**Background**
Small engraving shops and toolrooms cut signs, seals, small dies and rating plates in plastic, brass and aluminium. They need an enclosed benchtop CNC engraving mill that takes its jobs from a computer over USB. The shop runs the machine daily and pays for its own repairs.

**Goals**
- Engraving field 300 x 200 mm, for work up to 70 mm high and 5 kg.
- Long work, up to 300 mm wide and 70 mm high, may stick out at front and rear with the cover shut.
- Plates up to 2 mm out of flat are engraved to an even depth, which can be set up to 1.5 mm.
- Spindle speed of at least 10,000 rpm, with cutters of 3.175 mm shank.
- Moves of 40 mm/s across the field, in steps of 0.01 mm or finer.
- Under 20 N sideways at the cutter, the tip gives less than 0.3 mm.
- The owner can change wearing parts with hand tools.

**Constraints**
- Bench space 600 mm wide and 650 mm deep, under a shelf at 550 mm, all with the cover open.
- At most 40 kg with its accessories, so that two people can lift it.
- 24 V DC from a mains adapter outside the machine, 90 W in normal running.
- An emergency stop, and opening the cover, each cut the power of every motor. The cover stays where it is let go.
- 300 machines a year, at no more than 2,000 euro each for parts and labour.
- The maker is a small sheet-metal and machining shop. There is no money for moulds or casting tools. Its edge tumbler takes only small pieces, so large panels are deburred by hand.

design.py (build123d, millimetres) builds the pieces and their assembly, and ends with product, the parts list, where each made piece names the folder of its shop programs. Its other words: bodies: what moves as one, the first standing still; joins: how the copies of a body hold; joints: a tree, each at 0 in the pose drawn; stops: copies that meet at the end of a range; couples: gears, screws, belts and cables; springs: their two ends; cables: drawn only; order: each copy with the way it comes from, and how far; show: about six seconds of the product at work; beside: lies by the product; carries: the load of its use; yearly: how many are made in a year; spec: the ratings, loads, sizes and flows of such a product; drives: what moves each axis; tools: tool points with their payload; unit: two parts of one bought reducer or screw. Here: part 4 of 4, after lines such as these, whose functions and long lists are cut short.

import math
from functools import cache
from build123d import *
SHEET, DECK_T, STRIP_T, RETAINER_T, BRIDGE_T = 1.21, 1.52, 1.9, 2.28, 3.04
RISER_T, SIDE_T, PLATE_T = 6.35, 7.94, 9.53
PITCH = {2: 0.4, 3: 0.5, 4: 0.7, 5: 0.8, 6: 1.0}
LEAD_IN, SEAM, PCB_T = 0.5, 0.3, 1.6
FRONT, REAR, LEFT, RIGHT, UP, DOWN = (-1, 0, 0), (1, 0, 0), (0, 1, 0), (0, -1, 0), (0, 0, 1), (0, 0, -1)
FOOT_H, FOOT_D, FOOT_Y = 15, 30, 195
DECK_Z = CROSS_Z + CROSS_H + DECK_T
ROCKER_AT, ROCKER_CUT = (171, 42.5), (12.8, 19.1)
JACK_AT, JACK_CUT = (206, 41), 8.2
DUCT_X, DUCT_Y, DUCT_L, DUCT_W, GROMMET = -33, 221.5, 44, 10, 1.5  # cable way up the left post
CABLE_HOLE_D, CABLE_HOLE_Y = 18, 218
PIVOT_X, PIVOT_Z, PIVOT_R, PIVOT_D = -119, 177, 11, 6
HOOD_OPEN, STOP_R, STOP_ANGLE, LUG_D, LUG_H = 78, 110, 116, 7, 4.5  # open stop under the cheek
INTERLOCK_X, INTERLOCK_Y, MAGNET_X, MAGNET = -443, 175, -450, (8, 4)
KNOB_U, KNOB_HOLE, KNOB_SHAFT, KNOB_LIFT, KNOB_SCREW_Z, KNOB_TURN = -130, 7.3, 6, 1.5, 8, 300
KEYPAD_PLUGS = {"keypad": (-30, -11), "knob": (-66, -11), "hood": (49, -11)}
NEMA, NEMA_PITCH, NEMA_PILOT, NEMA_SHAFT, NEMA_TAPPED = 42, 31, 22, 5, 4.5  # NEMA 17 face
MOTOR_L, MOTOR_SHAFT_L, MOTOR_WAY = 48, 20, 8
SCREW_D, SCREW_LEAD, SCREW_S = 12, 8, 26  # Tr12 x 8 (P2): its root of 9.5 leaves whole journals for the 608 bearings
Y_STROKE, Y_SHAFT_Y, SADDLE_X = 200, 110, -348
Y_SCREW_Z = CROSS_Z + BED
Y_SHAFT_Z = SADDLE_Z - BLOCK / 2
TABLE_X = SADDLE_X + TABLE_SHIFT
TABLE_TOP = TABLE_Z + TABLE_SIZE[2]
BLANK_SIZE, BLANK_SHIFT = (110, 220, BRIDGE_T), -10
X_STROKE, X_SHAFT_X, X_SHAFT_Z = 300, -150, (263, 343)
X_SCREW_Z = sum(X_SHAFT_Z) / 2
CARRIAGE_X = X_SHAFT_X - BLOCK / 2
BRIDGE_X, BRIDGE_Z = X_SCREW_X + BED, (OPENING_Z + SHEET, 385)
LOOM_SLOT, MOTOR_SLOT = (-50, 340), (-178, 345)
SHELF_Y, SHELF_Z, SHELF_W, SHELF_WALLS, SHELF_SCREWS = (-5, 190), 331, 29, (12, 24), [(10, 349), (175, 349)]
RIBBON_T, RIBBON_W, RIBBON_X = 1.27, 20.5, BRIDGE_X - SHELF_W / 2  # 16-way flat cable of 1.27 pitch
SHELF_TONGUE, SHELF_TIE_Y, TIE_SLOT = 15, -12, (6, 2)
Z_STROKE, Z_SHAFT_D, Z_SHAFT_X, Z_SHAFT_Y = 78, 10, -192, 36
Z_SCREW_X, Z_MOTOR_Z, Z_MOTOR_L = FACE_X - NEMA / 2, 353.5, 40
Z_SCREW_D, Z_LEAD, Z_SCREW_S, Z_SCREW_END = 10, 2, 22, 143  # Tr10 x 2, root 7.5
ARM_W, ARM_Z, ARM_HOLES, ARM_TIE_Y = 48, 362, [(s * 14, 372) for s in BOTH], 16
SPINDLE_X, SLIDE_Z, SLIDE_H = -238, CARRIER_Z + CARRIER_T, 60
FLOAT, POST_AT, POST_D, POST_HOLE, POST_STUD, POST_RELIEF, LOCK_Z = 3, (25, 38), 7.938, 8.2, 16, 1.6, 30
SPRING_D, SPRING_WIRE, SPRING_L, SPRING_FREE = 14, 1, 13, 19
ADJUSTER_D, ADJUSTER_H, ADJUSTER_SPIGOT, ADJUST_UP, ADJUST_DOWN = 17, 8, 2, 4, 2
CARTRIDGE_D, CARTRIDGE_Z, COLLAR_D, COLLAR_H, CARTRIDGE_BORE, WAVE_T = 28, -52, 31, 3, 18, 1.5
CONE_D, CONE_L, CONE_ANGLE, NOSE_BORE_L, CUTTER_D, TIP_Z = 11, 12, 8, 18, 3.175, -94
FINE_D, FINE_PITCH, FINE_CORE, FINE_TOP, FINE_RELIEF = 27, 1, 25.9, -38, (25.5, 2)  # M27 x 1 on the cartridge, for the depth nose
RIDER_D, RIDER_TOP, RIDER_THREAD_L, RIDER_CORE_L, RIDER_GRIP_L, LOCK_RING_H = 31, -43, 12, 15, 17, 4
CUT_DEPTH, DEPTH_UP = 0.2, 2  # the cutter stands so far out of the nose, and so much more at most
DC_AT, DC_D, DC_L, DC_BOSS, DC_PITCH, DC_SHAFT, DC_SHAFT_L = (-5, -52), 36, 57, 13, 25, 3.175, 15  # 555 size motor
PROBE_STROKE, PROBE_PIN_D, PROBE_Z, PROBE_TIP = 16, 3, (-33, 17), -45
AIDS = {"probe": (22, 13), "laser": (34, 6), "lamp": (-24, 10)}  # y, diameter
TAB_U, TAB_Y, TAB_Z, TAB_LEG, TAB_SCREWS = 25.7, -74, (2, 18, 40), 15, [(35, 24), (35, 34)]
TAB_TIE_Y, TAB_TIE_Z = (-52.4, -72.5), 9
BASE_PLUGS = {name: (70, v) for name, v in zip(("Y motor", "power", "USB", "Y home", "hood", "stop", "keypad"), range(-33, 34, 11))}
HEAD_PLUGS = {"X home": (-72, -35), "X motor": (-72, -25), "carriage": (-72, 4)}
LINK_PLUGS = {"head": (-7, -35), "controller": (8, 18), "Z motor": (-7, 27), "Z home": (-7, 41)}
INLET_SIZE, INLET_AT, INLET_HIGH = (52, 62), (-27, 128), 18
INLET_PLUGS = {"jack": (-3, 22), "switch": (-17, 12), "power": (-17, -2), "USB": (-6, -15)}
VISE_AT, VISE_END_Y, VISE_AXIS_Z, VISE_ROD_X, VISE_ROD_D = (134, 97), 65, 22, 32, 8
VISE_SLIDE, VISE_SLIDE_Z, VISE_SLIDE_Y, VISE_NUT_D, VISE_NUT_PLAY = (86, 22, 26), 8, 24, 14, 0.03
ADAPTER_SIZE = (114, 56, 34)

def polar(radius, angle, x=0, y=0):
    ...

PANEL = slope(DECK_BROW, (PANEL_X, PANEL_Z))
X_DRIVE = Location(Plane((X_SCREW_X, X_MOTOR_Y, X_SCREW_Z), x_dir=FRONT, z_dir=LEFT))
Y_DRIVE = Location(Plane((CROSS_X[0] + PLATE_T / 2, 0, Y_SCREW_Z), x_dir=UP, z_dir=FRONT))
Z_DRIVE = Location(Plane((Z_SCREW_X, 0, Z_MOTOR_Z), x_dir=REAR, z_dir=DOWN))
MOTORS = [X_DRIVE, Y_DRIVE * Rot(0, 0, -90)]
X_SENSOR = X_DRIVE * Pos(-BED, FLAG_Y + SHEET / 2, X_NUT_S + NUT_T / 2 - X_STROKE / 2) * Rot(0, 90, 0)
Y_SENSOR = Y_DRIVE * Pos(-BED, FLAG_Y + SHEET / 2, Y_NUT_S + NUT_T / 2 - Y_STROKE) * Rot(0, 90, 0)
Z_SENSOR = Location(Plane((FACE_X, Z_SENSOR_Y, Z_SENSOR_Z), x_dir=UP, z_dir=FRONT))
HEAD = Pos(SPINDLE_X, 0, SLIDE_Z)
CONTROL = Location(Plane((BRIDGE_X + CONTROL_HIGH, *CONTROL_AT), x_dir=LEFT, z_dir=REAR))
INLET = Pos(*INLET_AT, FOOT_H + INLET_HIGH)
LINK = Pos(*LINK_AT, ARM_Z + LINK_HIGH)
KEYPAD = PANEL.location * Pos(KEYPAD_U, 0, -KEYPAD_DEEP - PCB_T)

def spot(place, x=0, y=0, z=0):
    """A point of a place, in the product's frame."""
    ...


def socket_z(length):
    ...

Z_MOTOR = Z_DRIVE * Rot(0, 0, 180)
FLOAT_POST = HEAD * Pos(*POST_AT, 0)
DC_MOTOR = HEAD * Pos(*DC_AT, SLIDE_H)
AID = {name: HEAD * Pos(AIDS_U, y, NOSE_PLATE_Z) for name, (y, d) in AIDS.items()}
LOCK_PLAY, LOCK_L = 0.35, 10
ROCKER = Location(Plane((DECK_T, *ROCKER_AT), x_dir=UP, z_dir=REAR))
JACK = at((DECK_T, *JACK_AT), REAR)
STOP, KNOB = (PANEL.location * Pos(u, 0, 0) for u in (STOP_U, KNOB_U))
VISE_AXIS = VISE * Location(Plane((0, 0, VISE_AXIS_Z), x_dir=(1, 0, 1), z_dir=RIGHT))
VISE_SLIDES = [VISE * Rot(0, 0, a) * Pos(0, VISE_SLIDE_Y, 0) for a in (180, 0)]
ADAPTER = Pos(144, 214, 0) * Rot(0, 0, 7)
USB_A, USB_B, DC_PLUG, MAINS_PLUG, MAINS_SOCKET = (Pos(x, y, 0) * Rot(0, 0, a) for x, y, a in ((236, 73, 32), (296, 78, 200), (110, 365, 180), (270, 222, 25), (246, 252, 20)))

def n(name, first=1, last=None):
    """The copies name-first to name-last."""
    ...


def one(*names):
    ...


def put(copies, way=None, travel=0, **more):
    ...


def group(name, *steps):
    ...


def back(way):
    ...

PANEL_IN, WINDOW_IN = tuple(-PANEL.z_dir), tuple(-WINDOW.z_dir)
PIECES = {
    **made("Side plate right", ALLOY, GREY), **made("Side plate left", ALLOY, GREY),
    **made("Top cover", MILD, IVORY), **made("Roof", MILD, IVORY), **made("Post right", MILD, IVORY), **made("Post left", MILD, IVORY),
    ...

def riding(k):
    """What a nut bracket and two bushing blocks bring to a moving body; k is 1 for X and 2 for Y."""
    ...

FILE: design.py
def turning(k):
    return one(f"{'XY'[k - 1]} screw") + n("Stepper rotor", k) + n("Coupling", k) + n("Locknut", k) + n("Screw bearing inner", 2 * k - 1, 2 * k) + n("Screw bearing inner", 4 + k) + n("Screw clip", k)


def bearing(name, k):
    return n(f"{name} bearing inner", k) + n(f"{name} bearing outer", k)


def x_block_steps(k):
    return group(f"X block {k}", put(n("Bushing block", k)), put(n("X bushing", 2 * k - 1), RIGHT, 35), put(n("X bushing", 2 * k), LEFT, 35))


def y_block_steps(k):
    return group(f"Y block {k}", put(n("Bushing block", 2 + k)), put(n("Circlip", 2 * k - 1), REAR, 10), put(n("Bushing", 2 * k - 1), FRONT, 85),
                 put(n("Bushing", 2 * k), FRONT, 45), put(n("Circlip", 2 * k), FRONT, 10))


def screw_steps(k, along):
    """A lead screw with its nut bracket, bearing pair and housing; along points away from the motor."""
    axis, motor = "XY"[k - 1], back(along)
    return group(f"{axis} screw set", put(one(f"{axis} screw", f"{axis} nut")), put(n("Nut bracket", k), motor, 300), put(n("Nut screw", 4 * k - 3, 4 * k), along, 15),
                 put(n("Bearing retainer", k), motor, 40), put(bearing("Screw", 2 * k), motor, 35), put(n("Preload shim", k), motor, 30), put(bearing("Screw", 2 * k - 1), motor, 30),
                 put(n("Locknut", k), motor, 20), put(n("Coupling", k), motor, 15), put(n("Screw housing", k), motor, 50))


def motor_steps(k, along):
    return [put(n("Stepper", k) + n("Stepper rotor", k), back(along), 25), put(n("Motor screw", 4 * k - 3, 4 * k), along, 62)]


def far_end_steps(k, along):
    return [put(bearing("Screw", 4 + k), along, 12), put(n("Screw clip", k), REAR if k == 1 else DOWN, 12)]


# The lead screws' locknuts, the set screws and all screws of carriage and head go in with medium thread locker.
# The X nut bracket's screws go in finger-tight. They, the X brackets' and the bridge's are tightened with the carriage run to each end in turn.
# Closing the spindle's clamp spreads the slide's guide bores, so it is tightened first. The left Z bushings, in slow compound, cure on their shaft once its holders are screwed down.
# Service: belt, spindle and Z drive under the open hood; controller and X drive under the top cover (the X motor leaves with its bracket
# once the far bracket is off and the screw is pushed over); Y drive, inlet and keypad from below, with the tray off. The fuses reset themselves.
ORDER = [
    # base with the Y axis
    y_block_steps(1), y_block_steps(2), screw_steps(2, FRONT),
    group("Y axis", put(one("Saddle")), put(n("Dowel", 9, 10), DOWN, 8), put(n("Riser", 1, 2), UP, 10), put(n("Riser screw", 1, 4), DOWN, 20),
          put(["@Y block 2"], DOWN, 10), put(n("Block screw", 13, 16), UP, 20), put(["@Y block 1"], DOWN, 10),
          put(["@Y screw set"], DOWN, 10), put(n("Home flag", 2), DOWN, 10), put(n("Nut bracket screw", 3, 4), DOWN, 52),
          put(n("Y shaft", 1, 2), REAR, 330), put(n("Y buffer", 1), REAR, 40), put(n("Y buffer", 2), FRONT, 40),
          put(n("Cross plate", 1), REAR, 10), put(n("Y shaft screw", 1, 2), REAR, 22), *motor_steps(2, FRONT),
          put(n("Cross plate", 2), FRONT, 15), put(n("Y shaft screw", 3, 4), FRONT, 22), *far_end_steps(2, FRONT),
          put(n("Block screw", 9, 12), UP, 20), put(n("Dowel", 1, 2), RIGHT, 8), put(n("Dowel", 3, 4), LEFT, 8)),
    group("tray", put(one("Tray")), put(n("Clinch nut", 1, 2), FRONT, 5), put(n("Clinch nut", 3, 4), REAR, 5), put(n("Clinch nut", 5, 6), DOWN, 5),
          put(n("Inlet standoff", 1, 4), DOWN, 20), put(one("Inlet board"), UP, 10), put(n("Inlet screw", 1, 4), UP, 10),
          put(n("Home sensor", 2), UP, 10), put(n("Sensor screw", 3, 4), UP, 10)),
    group("base", put(["@Y axis"]), put(["@tray"], DOWN, 25), put(n("Tray screw", 1, 4), DOWN, 12), put(n("Foot", 1, 4), DOWN, 5), put(n("Foot screw", 1, 4), DOWN, 25)),
    # head
    group("spindle", put(one("Spindle shaft")), put(bearing("Spindle", 1), UP, 135), put(one("Bearing spacer"), UP, 125), put(one("Spindle cartridge"), UP, 135),
          put(one("Preload spring"), UP, 28), put(bearing("Spindle", 2), UP, 28),  # both bearings are pressed on by their inner rings only
          put(one("Spindle circlip"), UP, 20), put(one("Spindle pulley"), UP, 20), put(n("Pulley screw", 1), FRONT, 10)),
    group("spindle drive", put(one("Motor plate")), put(one("Spindle motor", "Spindle motor rotor"), DOWN, 20), put(n("Spindle motor screw", 1, 2), UP, 10),
          put(one("Motor pulley"), UP, 16), put(n("Pulley screw", 2), FRONT, 12)),
    group("aids", put(one("Nose plate")), put(one("Probe", "Probe pin", "Laser", "Lamp"), UP, 58), put(n("Aid screw", 1, 3), FRONT, 10)),
    group("head", put(one("Z slide")), put(["@spindle"], UP, 135), put(n("Pinch screw", 1, 2), LEFT, 40), put(n("Z bushing", 1, 2), UP, 60), put(n("Z bushing", 3, 4), UP, 32),
          put(["@spindle drive"], RIGHT, 30), put(n("Motor plate screw", 1, 2), UP, 12), put(one("Belt"), in_place="wound"),  # the endless belt is stretched over the pulleys
          put(one("Float lock"), LEFT, 12), put(one("Cable tab"), RIGHT, 5), put(n("Tab screw", 1, 2), RIGHT, 8)),
    group("Z drive", put(one("Z screw", "Z nut")), put(one("Nut carrier"), UP, 45), put(n("Carrier bush", 1, 2), UP, 10), put(n("Z nut screw", 1, 4), DOWN, 12),
          put(n("Bearing retainer", 3), UP, 32), put(bearing("Z", 2), UP, 30), put(one("Z preload shim"), UP, 25), put(bearing("Z", 1), UP, 25), put(one("Z locknut"), UP, 16),
          put(one("Z coupling"), UP, 14), put(one("Z housing"), UP, 45), put(one("Z stepper", "Z stepper rotor"), UP, 20), put(n("Z motor screw", 1, 4), DOWN, 60)),
    # gantry
    x_block_steps(1), x_block_steps(2), screw_steps(1, LEFT),
    group("arm", put(one("Cable arm")), put(n("Carriage standoff", 1, 3), DOWN, 8)),
    group("carriage", put(one("Carriage plate")), put(n("Dowel", 5, 6), REAR, 8), put(n("Dowel", 7, 8), FRONT, 8), put(["@Z drive"], FRONT, 10), put(n("Z housing screw", 1, 4), REAR, 20),
          put(["@X block 2"], REAR, 10), put(n("Block screw", 5, 8), FRONT, 20), put(n("Shaft holder", 1, 4), FRONT, 10), put(n("Holder screw", 1, 4), REAR, 20),
          put(["@head"], FRONT, 50), put(n("Z shaft", 1, 2), UP, 170), put(n("Holder screw", 5, 8), REAR, 20),
          put(n("Holder set screw", 1) + n("Holder set screw", 3), FRONT, 70), put(n("Holder set screw", 2) + n("Holder set screw", 4), FRONT, 8),
          put(one("Float post"), UP, 80), put(one("Float post nut"), DOWN, 10),
          put(one("Float clip"), FRONT, 10), put(one("Float spring"), UP, 32), put(one("Pressure adjuster"), UP, 20), put(one("Adjuster clip"), FRONT, 10),
          put(n("Home sensor", 3), DOWN, 20), put(n("Sensor screw", 5, 6), FRONT, 10), put(["@arm"], REAR, 10), put(n("Arm screw", 1, 2), REAR, 10),
          put(one("Carriage board"), UP, 10), put(n("Carriage board screw", 1, 3), UP, 10)),
    group("X drive", put(["@X screw set"]), put(n("X bracket", 1), RIGHT, 10), *motor_steps(1, LEFT), put(n("X bracket", 2), LEFT, 15), *far_end_steps(1, LEFT)),
    group("bridge", put(one("Bridge")), put(n("Controller standoff", 1, 6), FRONT, 12), put(n("Bridge grommet", 1, 2), REAR, 8), put(n("Home sensor", 1), FRONT, 5), put(n("Sensor screw", 1, 2), FRONT, 10),
          put(one("Loom shelf"), FRONT, 5), put(n("Shelf screw", 1, 2), FRONT, 8)),
    group("gantry", put(["@carriage"]), put(["@X drive"], REAR, 50), put(n("Home flag", 1), REAR, 10), put(n("Nut bracket screw", 1, 2), REAR, 52),
          put(["@X block 1"], REAR, 50), put(n("X shaft", 1, 2), LEFT, 280), put(n("X buffer", 1), RIGHT, 45), put(n("X buffer", 2), LEFT, 45)),
    # covers with what they carry
    group("keypad", put(one("Keypad board")), put(n("Key", 1, 10), back(PANEL_IN), 5)),
    group("deck", put(one("Deck")), put(n("Keypad standoff", 1, 4), back(PANEL_IN), 10), put(one("Keypad film"), back(PANEL_IN), 5), put(["@keypad"], PANEL_IN, 12), put(n("Keypad screw", 1, 4), PANEL_IN, 8),
          put(one("Stop button"), back(PANEL_IN), 15), put(one("Stop contact block"), PANEL_IN, 14), put(one("Speed control", "Speed control shaft"), PANEL_IN, 18), put(one("Speed control nut"), back(PANEL_IN), 16),
          put(one("Speed knob"), back(PANEL_IN), 14), put(one("Speed knob screw"), tuple(PANEL.x_dir), 8),
          put(n("Hood switch", 1, 2), UP, 22), put(n("Hood switch nut", 1, 2), DOWN, 20), put(n("Bumper", 1, 2), UP, 5), put(n("Duct grommet", 1), UP, 6),
          put(one("Power switch", "Power jack"), REAR, 20), put(one("Jack nut"), FRONT, 14)),
    group("roof", put(one("Roof")), put(n("Duct grommet", 2), UP, 6)),
    group("hood", put(one("Hood shell")), put(n("Window stud", 1, 6), back(WINDOW_IN), 12), put(one("Hood cheek right"), RIGHT, 10), put(one("Hood cheek left"), LEFT, 10),
          put(n("Stop lug", 1), LEFT, 8), put(n("Stop lug", 2), RIGHT, 8), put(n("Pivot bush", 1), RIGHT, 5), put(n("Pivot bush", 2), LEFT, 5),
          put(one("Window"), WINDOW_IN, 12), put(n("Window washer", 1, 6), WINDOW_IN, 8), put(n("Window nut", 1, 6), WINDOW_IN, 8), put(n("Hood magnet", 1, 2), DOWN, 5)),
    # the machine
    put(["@base"]), put(["@deck"], UP, 110), put(n("Deck screw", 1, 6), UP, 10), put(n("Front screw", 1, 2), FRONT, 10), put(n("Panel screw", 3, 4), REAR, 10),
    put(one("Side plate left"), LEFT, 10), put(n("Frame screw", 5, 8), LEFT, 20), put(["@gantry"], RIGHT, 10), put(n("X shaft screw", 3, 4), LEFT, 22),
    put(one("Side plate right"), RIGHT, 10), put(n("Frame screw", 1, 4), RIGHT, 20), put(n("X shaft screw", 1, 2), RIGHT, 22), put(n("Panel screw", 1, 2), REAR, 10),
    put(n("Block screw", 1, 4), FRONT, 20), put(["@bridge"], REAR, 135), put(n("X bracket screw", 1, 8), REAR, 15), put(n("Bridge screw", 1, 3), LEFT, 10), put(n("Bridge screw", 4, 6), RIGHT, 10),
    put(one("Controller board"), REAR, 15), put(n("Controller screw", 1, 6), REAR, 10), put(one("Cable tie", "Shelf tie", "Tab tie"), in_place="tied"),
    put(["@aids"], DOWN, 55), put(one("Nose plate screw"), FRONT, 8), put(one("Head cover"), UP, 120), put(n("Head cover screw", 1, 2), FRONT, 10),
    put(one("Table"), UP, 10), put(n("Table screw", 1, 4), UP, 25),
    put(one("Nose lock ring"), DOWN, 35), put(one("Collet"), DOWN, 14), put(one("Collet nut"), DOWN, 14), put(one("Cutter"), DOWN, 20), put(one("Depth nose"), DOWN, 53),
    put(one("Brass blank"), UP, 10), put(n("Slot nut", 1), RIGHT, 58), put(n("Slot nut", 2), LEFT, 58), put(n("Clamp pad", 1, 2), UP, 10), put(n("Slotted clamp", 1, 2), UP, 10), put(n("Clamp screw", 1, 2), UP, 15),
    *[put(n(name, k), way, 10) for name in ("Stop screw", "Friction washer") for k, way in ((1, RIGHT), (2, LEFT))],
    put(["@hood"], (-1, 0, 1), 250), put(n("Pivot screw", 1), RIGHT, 38), put(n("Pivot screw", 2), LEFT, 38),
    *[put(n(name, k), way, 20) for name in ("Pivot spring", "Pivot washer", "Pivot nut") for k, way in ((1, LEFT), (2, RIGHT))],
    *[put(one(name), path=[[5, 0, 0], [0, s * 25, 0], [150, 0, 0]]) for name, s in (("Post right", 1), ("Post left", -1))],  # past the pivot nuts and the wiring
    put(["@roof"], REAR, 105), put(n("Roof screw", 1, 2), DOWN, 8), put(one("Top cover"), UP, 20),
    put(n("Rear screw", 1, 8), REAR, 10), put(n("Top screw", 1, 4), UP, 10),
    # the vise and the loose things
    *[group(f"vise slide {k}", put(n("Vise slide", k)), put(n("Vise nut", k), way, 24), put(n("Vise nut screw", k), UP, 8)) for k, way in ((1, RIGHT), (2, LEFT))],
    group("vise", put(one("Vise screw")), put(["@vise slide 1"], RIGHT, 65), put(["@vise slide 2"], LEFT, 55),  # the slides are wound on
          put(n("Vise rod", 1, 2), LEFT, 105), put(n("Vise end", 1), RIGHT, 20), put(n("Vise end", 2), LEFT, 12), put(one("Vise base"), DOWN, 5), put(n("Vise base screw", 1, 4), UP, 35),
          put(n("Vise jaw", 1, 2), UP, 5), put(n("Jaw screw", 1, 4), UP, 22), put(one("Vise knob"), RIGHT, 10), put(one("Vise knob screw"), (-1, 0, -1), 20), put(one("Vise handle"), RIGHT, 10)),
]
LOOSE = (n("Angle strip", 1, 2) + n("Hole strip", 1, 2) + n("Slotted clamp", 3, 4) + n("Clamp pad", 3, 4) + n("Wide pad", 1, 2) + n("Short clamp", 1, 3) + n("Black screw", 1, 7)
         + n("Bright screw", 1, 5) + n("Vise bolt", 1, 4) + n("Small screw", 1, 4) + one("Hex key 4", "Hex key 3", "Hex key 2.5", "Hex key 2", "Spanner 17", "Spanner 13")
         + one("T-handle key", "Spare belt", "Spare cutter", "Adapter", "DC plug", "Mains plug", "Mains connector", "USB plug A", "USB plug B"))


def joined(kind, firsts, seconds):
    """Joins copies in pairs; a single second copy takes all the first."""
    return [[a, b, kind] for a, b in zip(firsts, seconds * len(firsts) if len(seconds) == 1 else seconds)]


JOINS = [
    *joined("weld", one("Hood cheek right", "Hood cheek left"), one("Hood shell")),  # TIG corner seams, ground flush
    *joined("weld", n("Stop lug", 1, 2), one("Hood cheek right", "Hood cheek left")),
    *joined("press", n("Window stud", 1, 6), one("Hood shell")), *joined("glue", n("Hood magnet", 1, 2), one("Hood shell")),
    *joined("press", n("Clinch nut", 1, 6) + n("Inlet standoff", 1, 4), one("Tray")), *joined("press", n("Keypad standoff", 1, 4), one("Deck")),
    *joined("press", n("Controller standoff", 1, 6), one("Bridge")), *joined("glue", one("Keypad film") + n("Bumper", 1, 2), one("Deck")),
    *joined("snap", one("Power switch"), one("Deck")), *joined("solder", n("Key", 1, 10), one("Keypad board")),
    *joined("press", n("X buffer", 1, 2) + n("Y buffer", 1, 2), ["X shaft-2", "X shaft-2", "Y shaft-2", "Y shaft-2"]), *joined("glue", n("Z bushing", 1, 4), one("Z slide")),
    *joined("press", n("Carrier bush", 1, 2), one("Nut carrier")), *joined("press", n("Vise rod", 1, 2), n("Vise end", 1)), *joined("press", n("Vise rod", 1, 2), n("Vise end", 2)),
    *joined("clamp", n("Coupling", 1, 2) + one("Z coupling"), n("Stepper rotor", 1, 2) + one("Z stepper rotor")),
    *joined("clamp", n("Coupling", 1, 2) + one("Z coupling"), one("X screw", "Y screw", "Z screw")),
    *joined("clamp", one("Z slide", "Collet"), one("Spindle cartridge", "Cutter")),
    *joined("press", n("Spindle bearing inner", 1, 2), one("Spindle shaft")), *joined("press", n("Carriage standoff", 1, 3), one("Cable arm")),
    *joined("press", n("X bushing", 1, 2), n("Bushing block", 1)), *joined("press", n("X bushing", 3, 4), n("Bushing block", 2)),
    *joined("press", n("Dowel", 1, 4), 2 * n("Cross plate", 1, 2)), *joined("press", n("Dowel", 5, 8), one("Carriage plate")), *joined("press", n("Dowel", 9, 10), one("Saddle")),
    *joined("tie", one("Cable tie", "Shelf tie", "Tab tie"), one("Cable arm", "Loom shelf", "Cable tab")),
    *joined("rests", n("Clamp pad", 1, 2), one("Table")),  # the clamps' heels squeeze them on the table
]

BODIES = {
    "frame": [],
    "hood": one("Hood shell", "Hood cheek right", "Hood cheek left", "Window") + n("Hood magnet", 1, 2) + n("Stop lug", 1, 2) + n("Window stud", 1, 6) + n("Window washer", 1, 6) + n("Window nut", 1, 6)
    + n("Pivot bush", 1, 2),
    "table": riding(2) + n("Bushing", 1, 4) + n("Circlip", 1, 4) + n("Dowel", 9, 10) + one("Saddle", "Table", "Brass blank") + n("Riser", 1, 2) + n("Riser screw", 1, 4) + n("Table screw", 1, 4)
    + n("Slotted clamp", 1, 2) + n("Clamp pad", 1, 2) + n("Slot nut", 1, 2) + n("Clamp screw", 1, 2),
    "carriage": riding(1) + one("Carriage plate", "Cable arm", "Cable tie", "Z housing", "Z stepper", "Z preload shim") + n("Arm screw", 1, 2) + n("Shaft holder", 1, 4) + n("Holder screw", 1, 8)
    + n("Holder set screw", 1, 4) + n("Z shaft", 1, 2) + n("Z housing screw", 1, 4) + n("Z motor screw", 1, 4) + n("Z bearing outer", 1, 2) + n("Bearing retainer", 3)
    + n("Home sensor", 3) + n("Sensor screw", 5, 6) + n("X bushing", 1, 4) + n("Dowel", 5, 8) + one("Carriage board") + n("Carriage standoff", 1, 3) + n("Carriage board screw", 1, 3),
    "carrier": one("Nut carrier", "Z nut", "Float post", "Float post nut", "Float clip", "Adjuster clip") + n("Carrier bush", 1, 2) + n("Z nut screw", 1, 4),
    "head": one("Z slide", "Spindle cartridge", "Preload spring", "Spindle circlip", "Belt", "Motor plate", "Spindle motor", "Nose plate", "Nose plate screw", "Probe", "Laser", "Lamp", "Head cover", "Float spring", "Cable tab", "Tab tie")
    + n("Z bushing", 1, 4) + n("Pinch screw", 1, 2) + n("Spindle bearing outer", 1, 2) + n("Motor plate screw", 1, 2) + n("Spindle motor screw", 1, 2) + n("Aid screw", 1, 3) + n("Head cover screw", 1, 2) + n("Tab screw", 1, 2),
    "spindle": one("Spindle shaft", "Bearing spacer", "Collet", "Collet nut", "Cutter", "Spindle pulley", "Pulley screw") + n("Spindle bearing inner", 1, 2),
    "spindle rotor": one("Spindle motor rotor", "Motor pulley") + n("Pulley screw", 2),
    "X screw": turning(1), "Y screw": turning(2),
    "Z screw": one("Z screw", "Z stepper rotor", "Z coupling", "Z locknut") + n("Z bearing inner", 1, 2),
    "adjuster": one("Pressure adjuster"), "lock": one("Float lock"), "probe pin": one("Probe pin"), "nose": one("Depth nose"), "nose ring": one("Nose lock ring"),
    "speed knob": one("Speed control shaft", "Speed knob", "Speed knob screw"),
    "vise screw": one("Vise screw", "Vise knob", "Vise knob screw", "Vise handle"),
    **{name: n("Vise slide", k) + n("Vise nut", k) + n("Vise nut screw", k) + n("Vise jaw", k) + n("Jaw screw", 2 * k - 1, 2 * k) for k, name in ((1, "near jaw"), (2, "far jaw"))},
}


def joint(name, kind, on_body, moves, point, axis, span=None, **more):
    return {"name": name, "type": kind, "on": on_body, "moves": moves, "at": list(point), "axis": list(axis), **({"range": list(span)} if span else {}), **more}


JAW_TRAVEL = (VISE_SLIDE[1] / 2 - VISE_SLIDE_Y, VISE_END_Y - PLATE_T - VISE_SLIDE_Y - VISE_SLIDE[1] / 2)
JOINTS = [
    joint("Y", "slide", "frame", "table", (SADDLE_X, 0, Y_SHAFT_Z), REAR, (0, Y_STROKE)),
    joint("X", "slide", "frame", "carriage", (X_SHAFT_X, 0, X_SCREW_Z), RIGHT, (-X_STROKE / 2, X_STROKE / 2)),
    joint("Z", "slide", "carriage", "carrier", (Z_SHAFT_X, 0, SLIDE_Z), UP, (-Z_STROKE, 0)),
    joint("float", "slide", "carrier", "head", spot(FLOAT_POST, z=LOCK_Z), UP, (0, FLOAT)),
    joint("spindle", "hinge", "head", "spindle", spot(HEAD), DOWN),
    joint("spindle motor", "hinge", "head", "spindle rotor", spot(DC_MOTOR), DOWN),
    joint("probe", "slide", "head", "probe pin", spot(AID["probe"]), DOWN, (0, PROBE_STROKE)),
    joint("X screw", "hinge", "frame", "X screw", spot(X_DRIVE), LEFT),
    joint("Y screw", "hinge", "frame", "Y screw", spot(Y_DRIVE), FRONT),
    joint("Z screw", "hinge", "carriage", "Z screw", spot(Z_DRIVE), DOWN),
    # 900 N a side on the washers' bare, masked lands give 4.6 N m of friction against 2.4 N m of weight at most, and 0.1 of wear costs 5 % of it.
    # The hood lifts with 22 N at its handle. Open, it leans past centre on its stops.
    joint("hood", "hinge", "frame", "hood", (PIVOT_X, 0, PIVOT_Z), LEFT, (0, HOOD_OPEN), holds_by=["Friction washer-1", "Hood cheek right-1"]),
    joint("pressure", "screw", "carrier", "adjuster", spot(FLOAT_POST, z=SLIDE_H + SPRING_L), DOWN, [360 * t / PITCH[6] for t in (-ADJUST_UP, ADJUST_DOWN)], pitch=PITCH[6]),
    joint("float lock", "screw", "head", "lock", spot(FLOAT_POST, z=LOCK_Z), RIGHT, (0, 360 * LOCK_PLAY / PITCH[4]), pitch=PITCH[4]),
    joint("nose lock", "screw", "head", "nose ring", spot(HEAD, z=RIDER_TOP), UP, (0, 360 * DEPTH_UP / FINE_PITCH), pitch=FINE_PITCH),
    joint("depth", "screw", "head", "nose", spot(HEAD, z=RIDER_TOP), DOWN, [360 * t / FINE_PITCH for t in (-DEPTH_UP, RIDER_TOP - CARTRIDGE_Z)], pitch=FINE_PITCH,
          after={"nose lock": 360 * DEPTH_UP / FINE_PITCH}, comes_out=True, holds_by=["Nose lock ring-1", "Depth nose-1"]),
    joint("speed", "hinge", "frame", "speed knob", spot(KNOB), PANEL_IN, (-KNOB_TURN / 2, KNOB_TURN / 2), holds_by=["Speed control shaft-1", "Speed control-1"]),
    joint("vise", "hinge", "frame", "vise screw", spot(VISE_AXIS), RIGHT, [360 * t / Z_LEAD for t in JAW_TRAVEL], holds_by=["Vise screw-1", "Vise nut-1"]),
    joint("near jaw", "slide", "frame", "near jaw", spot(VISE_SLIDES[0], z=VISE_AXIS_Z), RIGHT, JAW_TRAVEL),
    joint("far jaw", "slide", "frame", "far jaw", spot(VISE_SLIDES[1], z=VISE_AXIS_Z), LEFT, JAW_TRAVEL),
]


# ================================================================ cables
def run(d, *corners, finish="black rubber"):
    """A cable along straights from corner to corner, bent at 3.3 diameters or at a corner's fourth number. A body's name holds for the corners after it."""
    body, points, radii = "frame", [], []
    for corner in corners:
        if isinstance(corner, str):
            body = corner
        else:
            points.append((body, Vector(corner[:3])))
            radii.append(corner[3] if len(corner) > 3 else 3.3 * d)
    ways = [(b - a).normalized() for (_, a), (_, b) in zip(points, points[1:])]
    through = [(*points[0], ways[0])]
    for (body, p), radius, before, after in zip(points[1:], radii[1:], ways, ways[1:]):
        reach = radius * math.tan(math.radians(before.get_angle(after)) / 2)
        for point, way in ((p - before * reach, before), (p + after * reach, after)):
            through += [(body, point, way)] * ((point - through[-1][1]).length > 0.05)
    through.append((*points[-1], ways[-1]))
    return {"d": d, "finish": finish, "through": [[body, [round(v, 2) for v in p], [round(v, 3) for v in way]] for body, p, way in through]}


def hank(d, finish, start, centre, radius, first, eighths, end):
    """A lead that lies coiled between two plugs; start and end are places that it leaves along their x."""
    sense, through = math.copysign(1, eighths), [["frame", spot(start), tuple(Plane(start).x_dir)]]
    for k in range(abs(eighths) + 1):
        angle = first + sense * 45 * k
        through.append(["frame", (*polar(radius - d * (k // 8 % 2), angle, *centre), d / 2 + d * k / 8), (*polar(sense, angle + 90), 0)])
    return {"d": d, "finish": finish, "through": through + [["frame", spot(end), tuple(-Plane(end).x_dir)]]}


def lane(name):
    """The x at which a base cable runs down the left post."""
    return DUCT_X + 5.6 * (list(BASE_PLUGS).index(name) - 3)


def down_the_post(name, z):
    start = spot(CONTROL, *BASE_PLUGS[name], PCB_T)
    return start, (lane(name), *start[1:]), (lane(name), DUCT_Y, start[2]), (lane(name), DUCT_Y, z)


def forward(name, dy, dz, x):
    """Down the post and through the cross plates' holes, off their middle by dy and dz."""
    y, z = CABLE_HOLE_Y + dy, Y_SCREW_Z + dz
    return *down_the_post(name, DECK_Z - 14), (lane(name), y, z), (x, y, z)


def inlet_plug(name, high):
    return spot(INLET, *INLET_PLUGS[name], high), spot(INLET, *INLET_PLUGS[name], PCB_T)


def keypad_plug(name, deep):
    return spot(KEYPAD, *KEYPAD_PLUGS[name], -deep), spot(KEYPAD, *KEYPAD_PLUGS[name])


def behind_the_bridge(name, x, y, z):
    """From the controller to the back of a slot in the bridge."""
    start = spot(CONTROL, *HEAD_PLUGS[name], PCB_T)
    return start, (x, *start[1:]), (x, y, z)


def link_plug(name, z=None):
    x, y, top = spot(LINK, *LINK_PLUGS[name], PCB_T)
    return x, y, z or top


RIBBON, LOOM_TURN_Y, LOOP_Z, OVER_PLUGS = "#9a9ca0 plastic", 110, 244, 384
STRIPS = {"spindle": range(6), "probe": range(6, 10), "laser": range(10, 12), "lamp": range(12, 14)}  # the cores of the head's flat cable, from the right


def across(core, cores):
    """How far a core lies from the middle of these."""
    return RIBBON_T * (core - (cores[0] + cores[-1]) / 2)


def loom(core):
    """A core of the 16-way flat cable: through the bridge, folded into the trough, round the rolling loop and folded again to the carriage board."""
    off, low, high = across(core, range(16)), SHELF_Z + SHEET + RIBBON_T / 2, ARM_Z + STRIP_T + RIBBON_T / 2
    x, slot, back_x = RIBBON_X + off, (LOOM_SLOT[0] + off, LOOM_SLOT[1]), -70
    start, (end_x, end_y, end_z) = spot(CONTROL * Pos(0, off, 0), *HEAD_PLUGS["carriage"], PCB_T), spot(LINK * Pos(0, off, 0), *LINK_PLUGS["controller"], PCB_T)
    return run(RIBBON_T, start, (back_x, *start[1:]), (back_x, slot[0], start[2]), (back_x, *slot), (x, *slot), (x, SHELF_TIE_Y - 12, low), (x, SHELF_TIE_Y, low),
               *[(x, LOOM_TURN_Y, z, (high - low) / 2) for z in (low, high)],
               "carriage", (x, ARM_TIE_Y, high), (x, end_y, high), (x, end_y, OVER_PLUGS), (end_x, end_y, OVER_PLUGS), (end_x, end_y, end_z), finish=RIBBON)


def to_the_head(core, z, *last):
    """A core of the 14-way flat cable: down beside the carriage plate, round a hanging loop, up to the tie and down again to z. At the bottom of the stroke the loop still hangs below the tab."""
    (x, y, top), rear, front = spot(LINK * Pos(0, across(core, range(14)), 0), *LINK_PLUGS["head"], PCB_T), CARRIAGE_X - 3, SPINDLE_X + TAB_U - RIBBON_T / 2
    tie, down, row = SLIDE_Z + TAB_TIE_Z, front - 9, RIBBON_T * (1, -1)[core % 2]  # the cores go to the plug's two rows in turn
    return run(RIBBON_T, "carriage", (x + row, y + row / 2, top), (x, y, OVER_PLUGS), (rear, y, OVER_PLUGS), (rear, y, LOOP_Z, (rear - front) / 2), "head", (front, y, LOOP_Z, (rear - front) / 2),
               (front, y, tie), (front, y, tie + 12), (down, y, tie + 12), (down, y, z), *last, finish=RIBBON)


def to_the_motor(core):
    """The spindle's cores go to its two terminals in turn."""
    u, y, below = (9, -9)[core % 2], across(core // 2, range(3)), 8 + 2 * (core % 2)
    return to_the_head(core, SLIDE_Z - below, spot(DC_MOTOR, u, y, -SLIDE_H - below), spot(DC_MOTOR, u, y, -DC_L))


def to_an_aid(name, core, top, below):
    """The cores of its strip part to their terminals."""
    cores, off = STRIPS[name], across(core, STRIPS[name])
    (x, y, end), z, front = spot(AID[name], 0, 0.4 * AIDS[name][1] * off / across(cores[-1], cores), top), SLIDE_Z - below + off, SPINDLE_X - 21
    return to_the_head(core, z, *[(front, -36, z), (front, y, z)] * (y > 0), (x, y, z), (x, y, end))


X_SOCKET, Y_SOCKET = (spot(place, -NEMA / 2 - 7, 0, socket_z(MOTOR_L)) for place in MOTORS)
Z_SOCKET = spot(Z_MOTOR, -NEMA / 2 - 7, 0, socket_z(Z_MOTOR_L))
X_EYE, Y_EYE, Z_EYE = spot(X_SENSOR, 0, 12.5, 1.5), spot(Y_SENSOR, 0, 12.5, 1.5), spot(Z_SENSOR, 6, 0, 1.5)
STOP_TERMINAL, KNOB_TERMINAL = spot(STOP, -14, 0, -DECK_T - 26), spot(KNOB, 0, -5, -DECK_T - 9)
UNDER_DECK = DECK_Z - 18

# Mains ends in the adapter: the machine itself has only 24 V, and needs no earth.
# Rails. 24 V, 5 A from the adapter: jack, resettable fuse and rocker switch at the inlet board, "power" cable to the controller.
#   24 V motor rail, 4.5 A, behind relays K1 and K2 in series, which Q3 and Q4 pull in. One NC contact of the stop button ("stop" cable, 4 cores) and the hood's left reed switch
#   ("hood" cable) lie in series with K1's coil, the other contact and the right reed ("keypad" cable) with K2's, so either relay cuts every drive.
#   Each of the four also disables the stepper drivers and shorts the spindle's gate, and has an input of its own, as has the rail.
#   Both relays have force-guided contacts, which U1 reads: it pulls them in only after both have dropped and while the two contacts and the two reeds agree.
#   5 V, 0.5 A from U2, behind a diode and its own reservoir, for the microcontroller U1, the drivers' logic, X and Y home sensors, keypad and laser.
# X, Y and Z steppers (1.5, 1.5 and 1.2 A; 1.2 A from the rail in all): three TMC2226 drivers (2 A); "X motor" and "Y motor" cables, 4 x 0.25 mm2, and the flat cable.
# Spindle motor (2.1 A rated): a MOSFET with a 20 milliohm shunt and its amplifier, a 10 A free-wheel diode and a resettable fuse. Two comparators hold the motor's current to 5.6 A
#   (the peak torque) and its draw from the rail to 3.3 A; U1 reads the amplifier, and stops feed and spindle after two seconds of overload.
# The 16-way flat cable ("carriage", AWG 26, 2 A a core) feeds the carriage board: 4 cores for the Z motor, 3 + 3 for the spindle, and 24 V, ground, Z home, probe coil,
#   probe contact and laser. From there short leads reach the Z motor and Z home sensor, and a 14-way flat cable the spindle, probe, laser and lamp (24 V).
# Home sensors and probe contact: inputs of U1; "X home" and "Y home" cables. Probe coil and laser: a transistor each.
# Keys and speed control: inputs of U1; "keypad" cable. Computer: USB socket and surge clamp on the inlet board; "USB" cable. There are no brakes, encoders or fans.
CABLES = [
    run(3, spot(JACK, z=-13), (INLET_AT[0] + INLET_PLUGS["jack"][0], *JACK_AT), (INLET_AT[0] + INLET_PLUGS["jack"][0], JACK_AT[0], 66), *inlet_plug("jack", 33)),
    run(3, spot(ROCKER, z=-17.1), (INLET_AT[0] + INLET_PLUGS["switch"][0], *ROCKER_AT), (INLET_AT[0] + INLET_PLUGS["switch"][0], ROCKER_AT[0], 66), *inlet_plug("switch", 33)),
    *[run(4, *down_the_post(name, UNDER_DECK), *inlet_plug(name, UNDER_DECK - FOOT_H - INLET_HIGH)) for name in ("power", "USB")],
    run(3.2, *down_the_post("Y motor", UNDER_DECK), (lane("Y motor"), 95, UNDER_DECK), (Y_SOCKET[0], 50, Y_SCREW_Z), Y_SOCKET),
    run(2.5, *forward("Y home", -4, -4, -100), (Y_EYE[0], 160, Y_EYE[2]), Y_EYE),
    run(2.5, *forward("hood", -4, 4, -470), (-470, INTERLOCK_Y - 14, 50), (INTERLOCK_X, INTERLOCK_Y - 14, 70), (INTERLOCK_X, INTERLOCK_Y, 84), (INTERLOCK_X, INTERLOCK_Y, DECK_Z - 20)),
    run(3, *forward("stop", 4, 4, -445), (STOP_TERMINAL[0], CABLE_HOLE_Y + 4, STOP_TERMINAL[2]), STOP_TERMINAL),
    run(5, *forward("keypad", 3, -3.5, spot(KEYPAD, 0, KEYPAD_PLUGS["keypad"][1], -34)[0]), *keypad_plug("keypad", 34)),
    run(2.5, KNOB_TERMINAL, spot(KNOB, 0, -5, -26), *keypad_plug("knob", 16)),
    run(2.5, (INTERLOCK_X, -INTERLOCK_Y, DECK_Z - 20), (INTERLOCK_X, -INTERLOCK_Y, 78), *keypad_plug("hood", 16)),
    run(3.2, *behind_the_bridge("X motor", -76, MOTOR_SLOT[0] - 8, MOTOR_SLOT[1]), (BRIDGE_X - 18, MOTOR_SLOT[0] - 8, MOTOR_SLOT[1]), (BRIDGE_X - 18, -210, MOTOR_SLOT[1]), (BRIDGE_X - 2.2, X_SOCKET[1], 325), (BRIDGE_X - 2.2, *X_SOCKET[1:]), X_SOCKET),
    run(2.5, *behind_the_bridge("X home", -79, MOTOR_SLOT[0] + 10, MOTOR_SLOT[1]), (BRIDGE_X - 12, MOTOR_SLOT[0] + 10, MOTOR_SLOT[1]), (BRIDGE_X - 12, -145, 356), (*X_EYE[:2], 356), X_EYE),
    *map(loom, range(16)),
    run(3.2, "carriage", link_plug("Z motor"), link_plug("Z motor", Z_SOCKET[2]), Z_SOCKET),
    run(2.5, "carriage", link_plug("Z home"), link_plug("Z home", OVER_PLUGS), (link_plug("Z home")[0], Z_EYE[1], OVER_PLUGS), (*Z_EYE[:2], OVER_PLUGS), Z_EYE),
    *map(to_the_motor, STRIPS["spindle"]),
    *[to_an_aid(name, core, top, below) for name, top, below in (("probe", PROBE_Z[1], 11), ("laser", 16, 5), ("lamp", 16, 15)) for core in STRIPS[name]],
    hank(3.5, "black rubber", ADAPTER * Pos(-ADAPTER_SIZE[0] / 2, 0, 12) * Rot(0, 0, 180), (118, 365), 55, 200, -22, DC_PLUG * Pos(0, 0, 5)),
    hank(6.5, "black rubber", MAINS_PLUG * Pos(0, 0, 15), (312, 172), 44, 45, -28, MAINS_SOCKET * Pos(0, 0, 11)),
    hank(4.5, "#8c8a84 plastic", USB_A * Pos(0, 0, 4), (308, 66), 50, 100, -30, USB_B * Pos(0, 0, 5.5)),
]

CUT_Z = TABLE_TOP + BLANK_SIZE[2] - SLIDE_Z - TIP_Z  # the cutter touches the blank
product = {
    "name": "Desktop CNC engraving mill",
    "yearly": 300,
    "pieces": PIECES,
    "bodies": BODIES,
    "joins": JOINS,
    "joints": JOINTS,
    "stops": [
        {"joint": "hood", "at": 0, "between": ["Hood shell-1", "Bumper-1"]}, {"joint": "hood", "at": HOOD_OPEN, "between": ["Stop lug-1", "Stop screw-1"]},
        {"joint": "float", "at": 0, "between": ["Z slide-1", "Nut carrier-1"]}, {"joint": "float", "at": FLOAT, "between": ["Z slide-1", "Float clip-1"]},
        {"joint": "pressure", "at": -360 * ADJUST_UP / PITCH[6], "between": ["Pressure adjuster-1", "Adjuster clip-1"]},
        {"joint": "pressure", "at": 360 * ADJUST_DOWN / PITCH[6], "between": ["Pressure adjuster-1", "Float post-1"]},
    ],
    "couples": [
        *[{"follows": f"{axis} screw", "drive": axis, "ratio": 360 / lead, "between": one(f"{axis} screw", f"{axis} nut"), "unit": True} for axis, lead in zip("XYZ", (SCREW_LEAD, SCREW_LEAD, Z_LEAD))],
        {"follows": "spindle motor", "drive": "spindle", "between": ["Motor pulley-1", "Spindle pulley-1"], "belt": "Belt-1"},
        *[{"follows": jaw, "drive": "vise", "ratio": Z_LEAD / 360, "between": [f"Vise nut-{k}", "Vise screw-1"], "unit": True} for k, jaw in ((1, "near jaw"), (2, "far jaw"))],
    ],
    "springs": [{"copy": "Float spring-1", "from": ["head", spot(FLOAT_POST, z=SLIDE_H)], "to": ["adjuster", spot(FLOAT_POST, z=SLIDE_H + SPRING_L)]}],
    "drives": [  # the greased screws pass 57 % (X, Y) and 31 % (Z) of their motors' torque
        {"joint": "X", "by": ["Stepper-1", "Stepper rotor-1"], "rated": 100, "peak": 200, "speed": 50},
        {"joint": "Y", "by": ["Stepper-2", "Stepper rotor-2"], "rated": 100, "peak": 200, "speed": 50},
        {"joint": "Z", "by": ["Z stepper-1", "Z stepper rotor-1"], "rated": 200, "peak": 370, "speed": 15},
        {"joint": "spindle", "by": ["Spindle motor-1", "Spindle motor rotor-1"], "rated": 0.03, "peak": 0.08, "speed": 72000},
        {"joint": "probe", "by": ["Probe-1", "Probe pin-1"], "rated": 0.3, "peak": 0.5, "speed": 100},
    ],
    "tools": [{"on": "Cutter-1", "at": spot(HEAD, z=TIP_Z), "payload_kg": 0.02}, {"on": "Table-1", "at": [TABLE_X, 0, TABLE_TOP], "payload_kg": 5}],
    "carries": [{"on": ["Table-1"], "newtons": 50}],
    "cables": CABLES,
    "beside": LOOSE,
    "order": ORDER + [put(LOOSE, UP, 50), put(["@vise"], UP, 60)],
    "show": [
        {"light": True, "move": {"hood": HOOD_OPEN}, "seconds": 0.7},
        {"move": {"hood": 0}, "seconds": 0.6},  # the axes run only with the hood shut
        {"move": {"Y": 190, "X": 140}, "seconds": 0.8},
        {"move": {"Y": 140, "X": -80, "Z": CUT_Z + 3, "probe": PROBE_STROKE}, "seconds": 0.9},
        {"move": {"probe": 0, "speed": 120}, "seconds": 0.2},
        {"move": {"Z": CUT_Z, "spindle": 360}, "seconds": 0.15, "steady": True},
        {"move": {"Z": CUT_Z - FLOAT / 2, "float": FLOAT / 2, "spindle": 720}, "seconds": 0.15, "steady": True},
        {"move": {"X": 80, "spindle": 2880}, "seconds": 0.7, "steady": True},
        {"move": {"Y": 60, "spindle": 4320}, "seconds": 0.4, "steady": True},
        {"move": {"X": -80, "spindle": 6480}, "seconds": 0.7, "steady": True},
        {"move": {"Z": 0, "float": 0, "speed": 0}, "seconds": 0.4},
        {"move": {"X": 0, "Y": 0}, "seconds": 0.5},
    ],
    "spec": {"grams": 35000, "volts": 24, "watts": 90, "loads": [{"on": "Cutter-1", "newtons": 20, "way": list(way), "at": spot(HEAD, z=TIP_Z + 5)} for way in (LEFT, REAR)]},
}
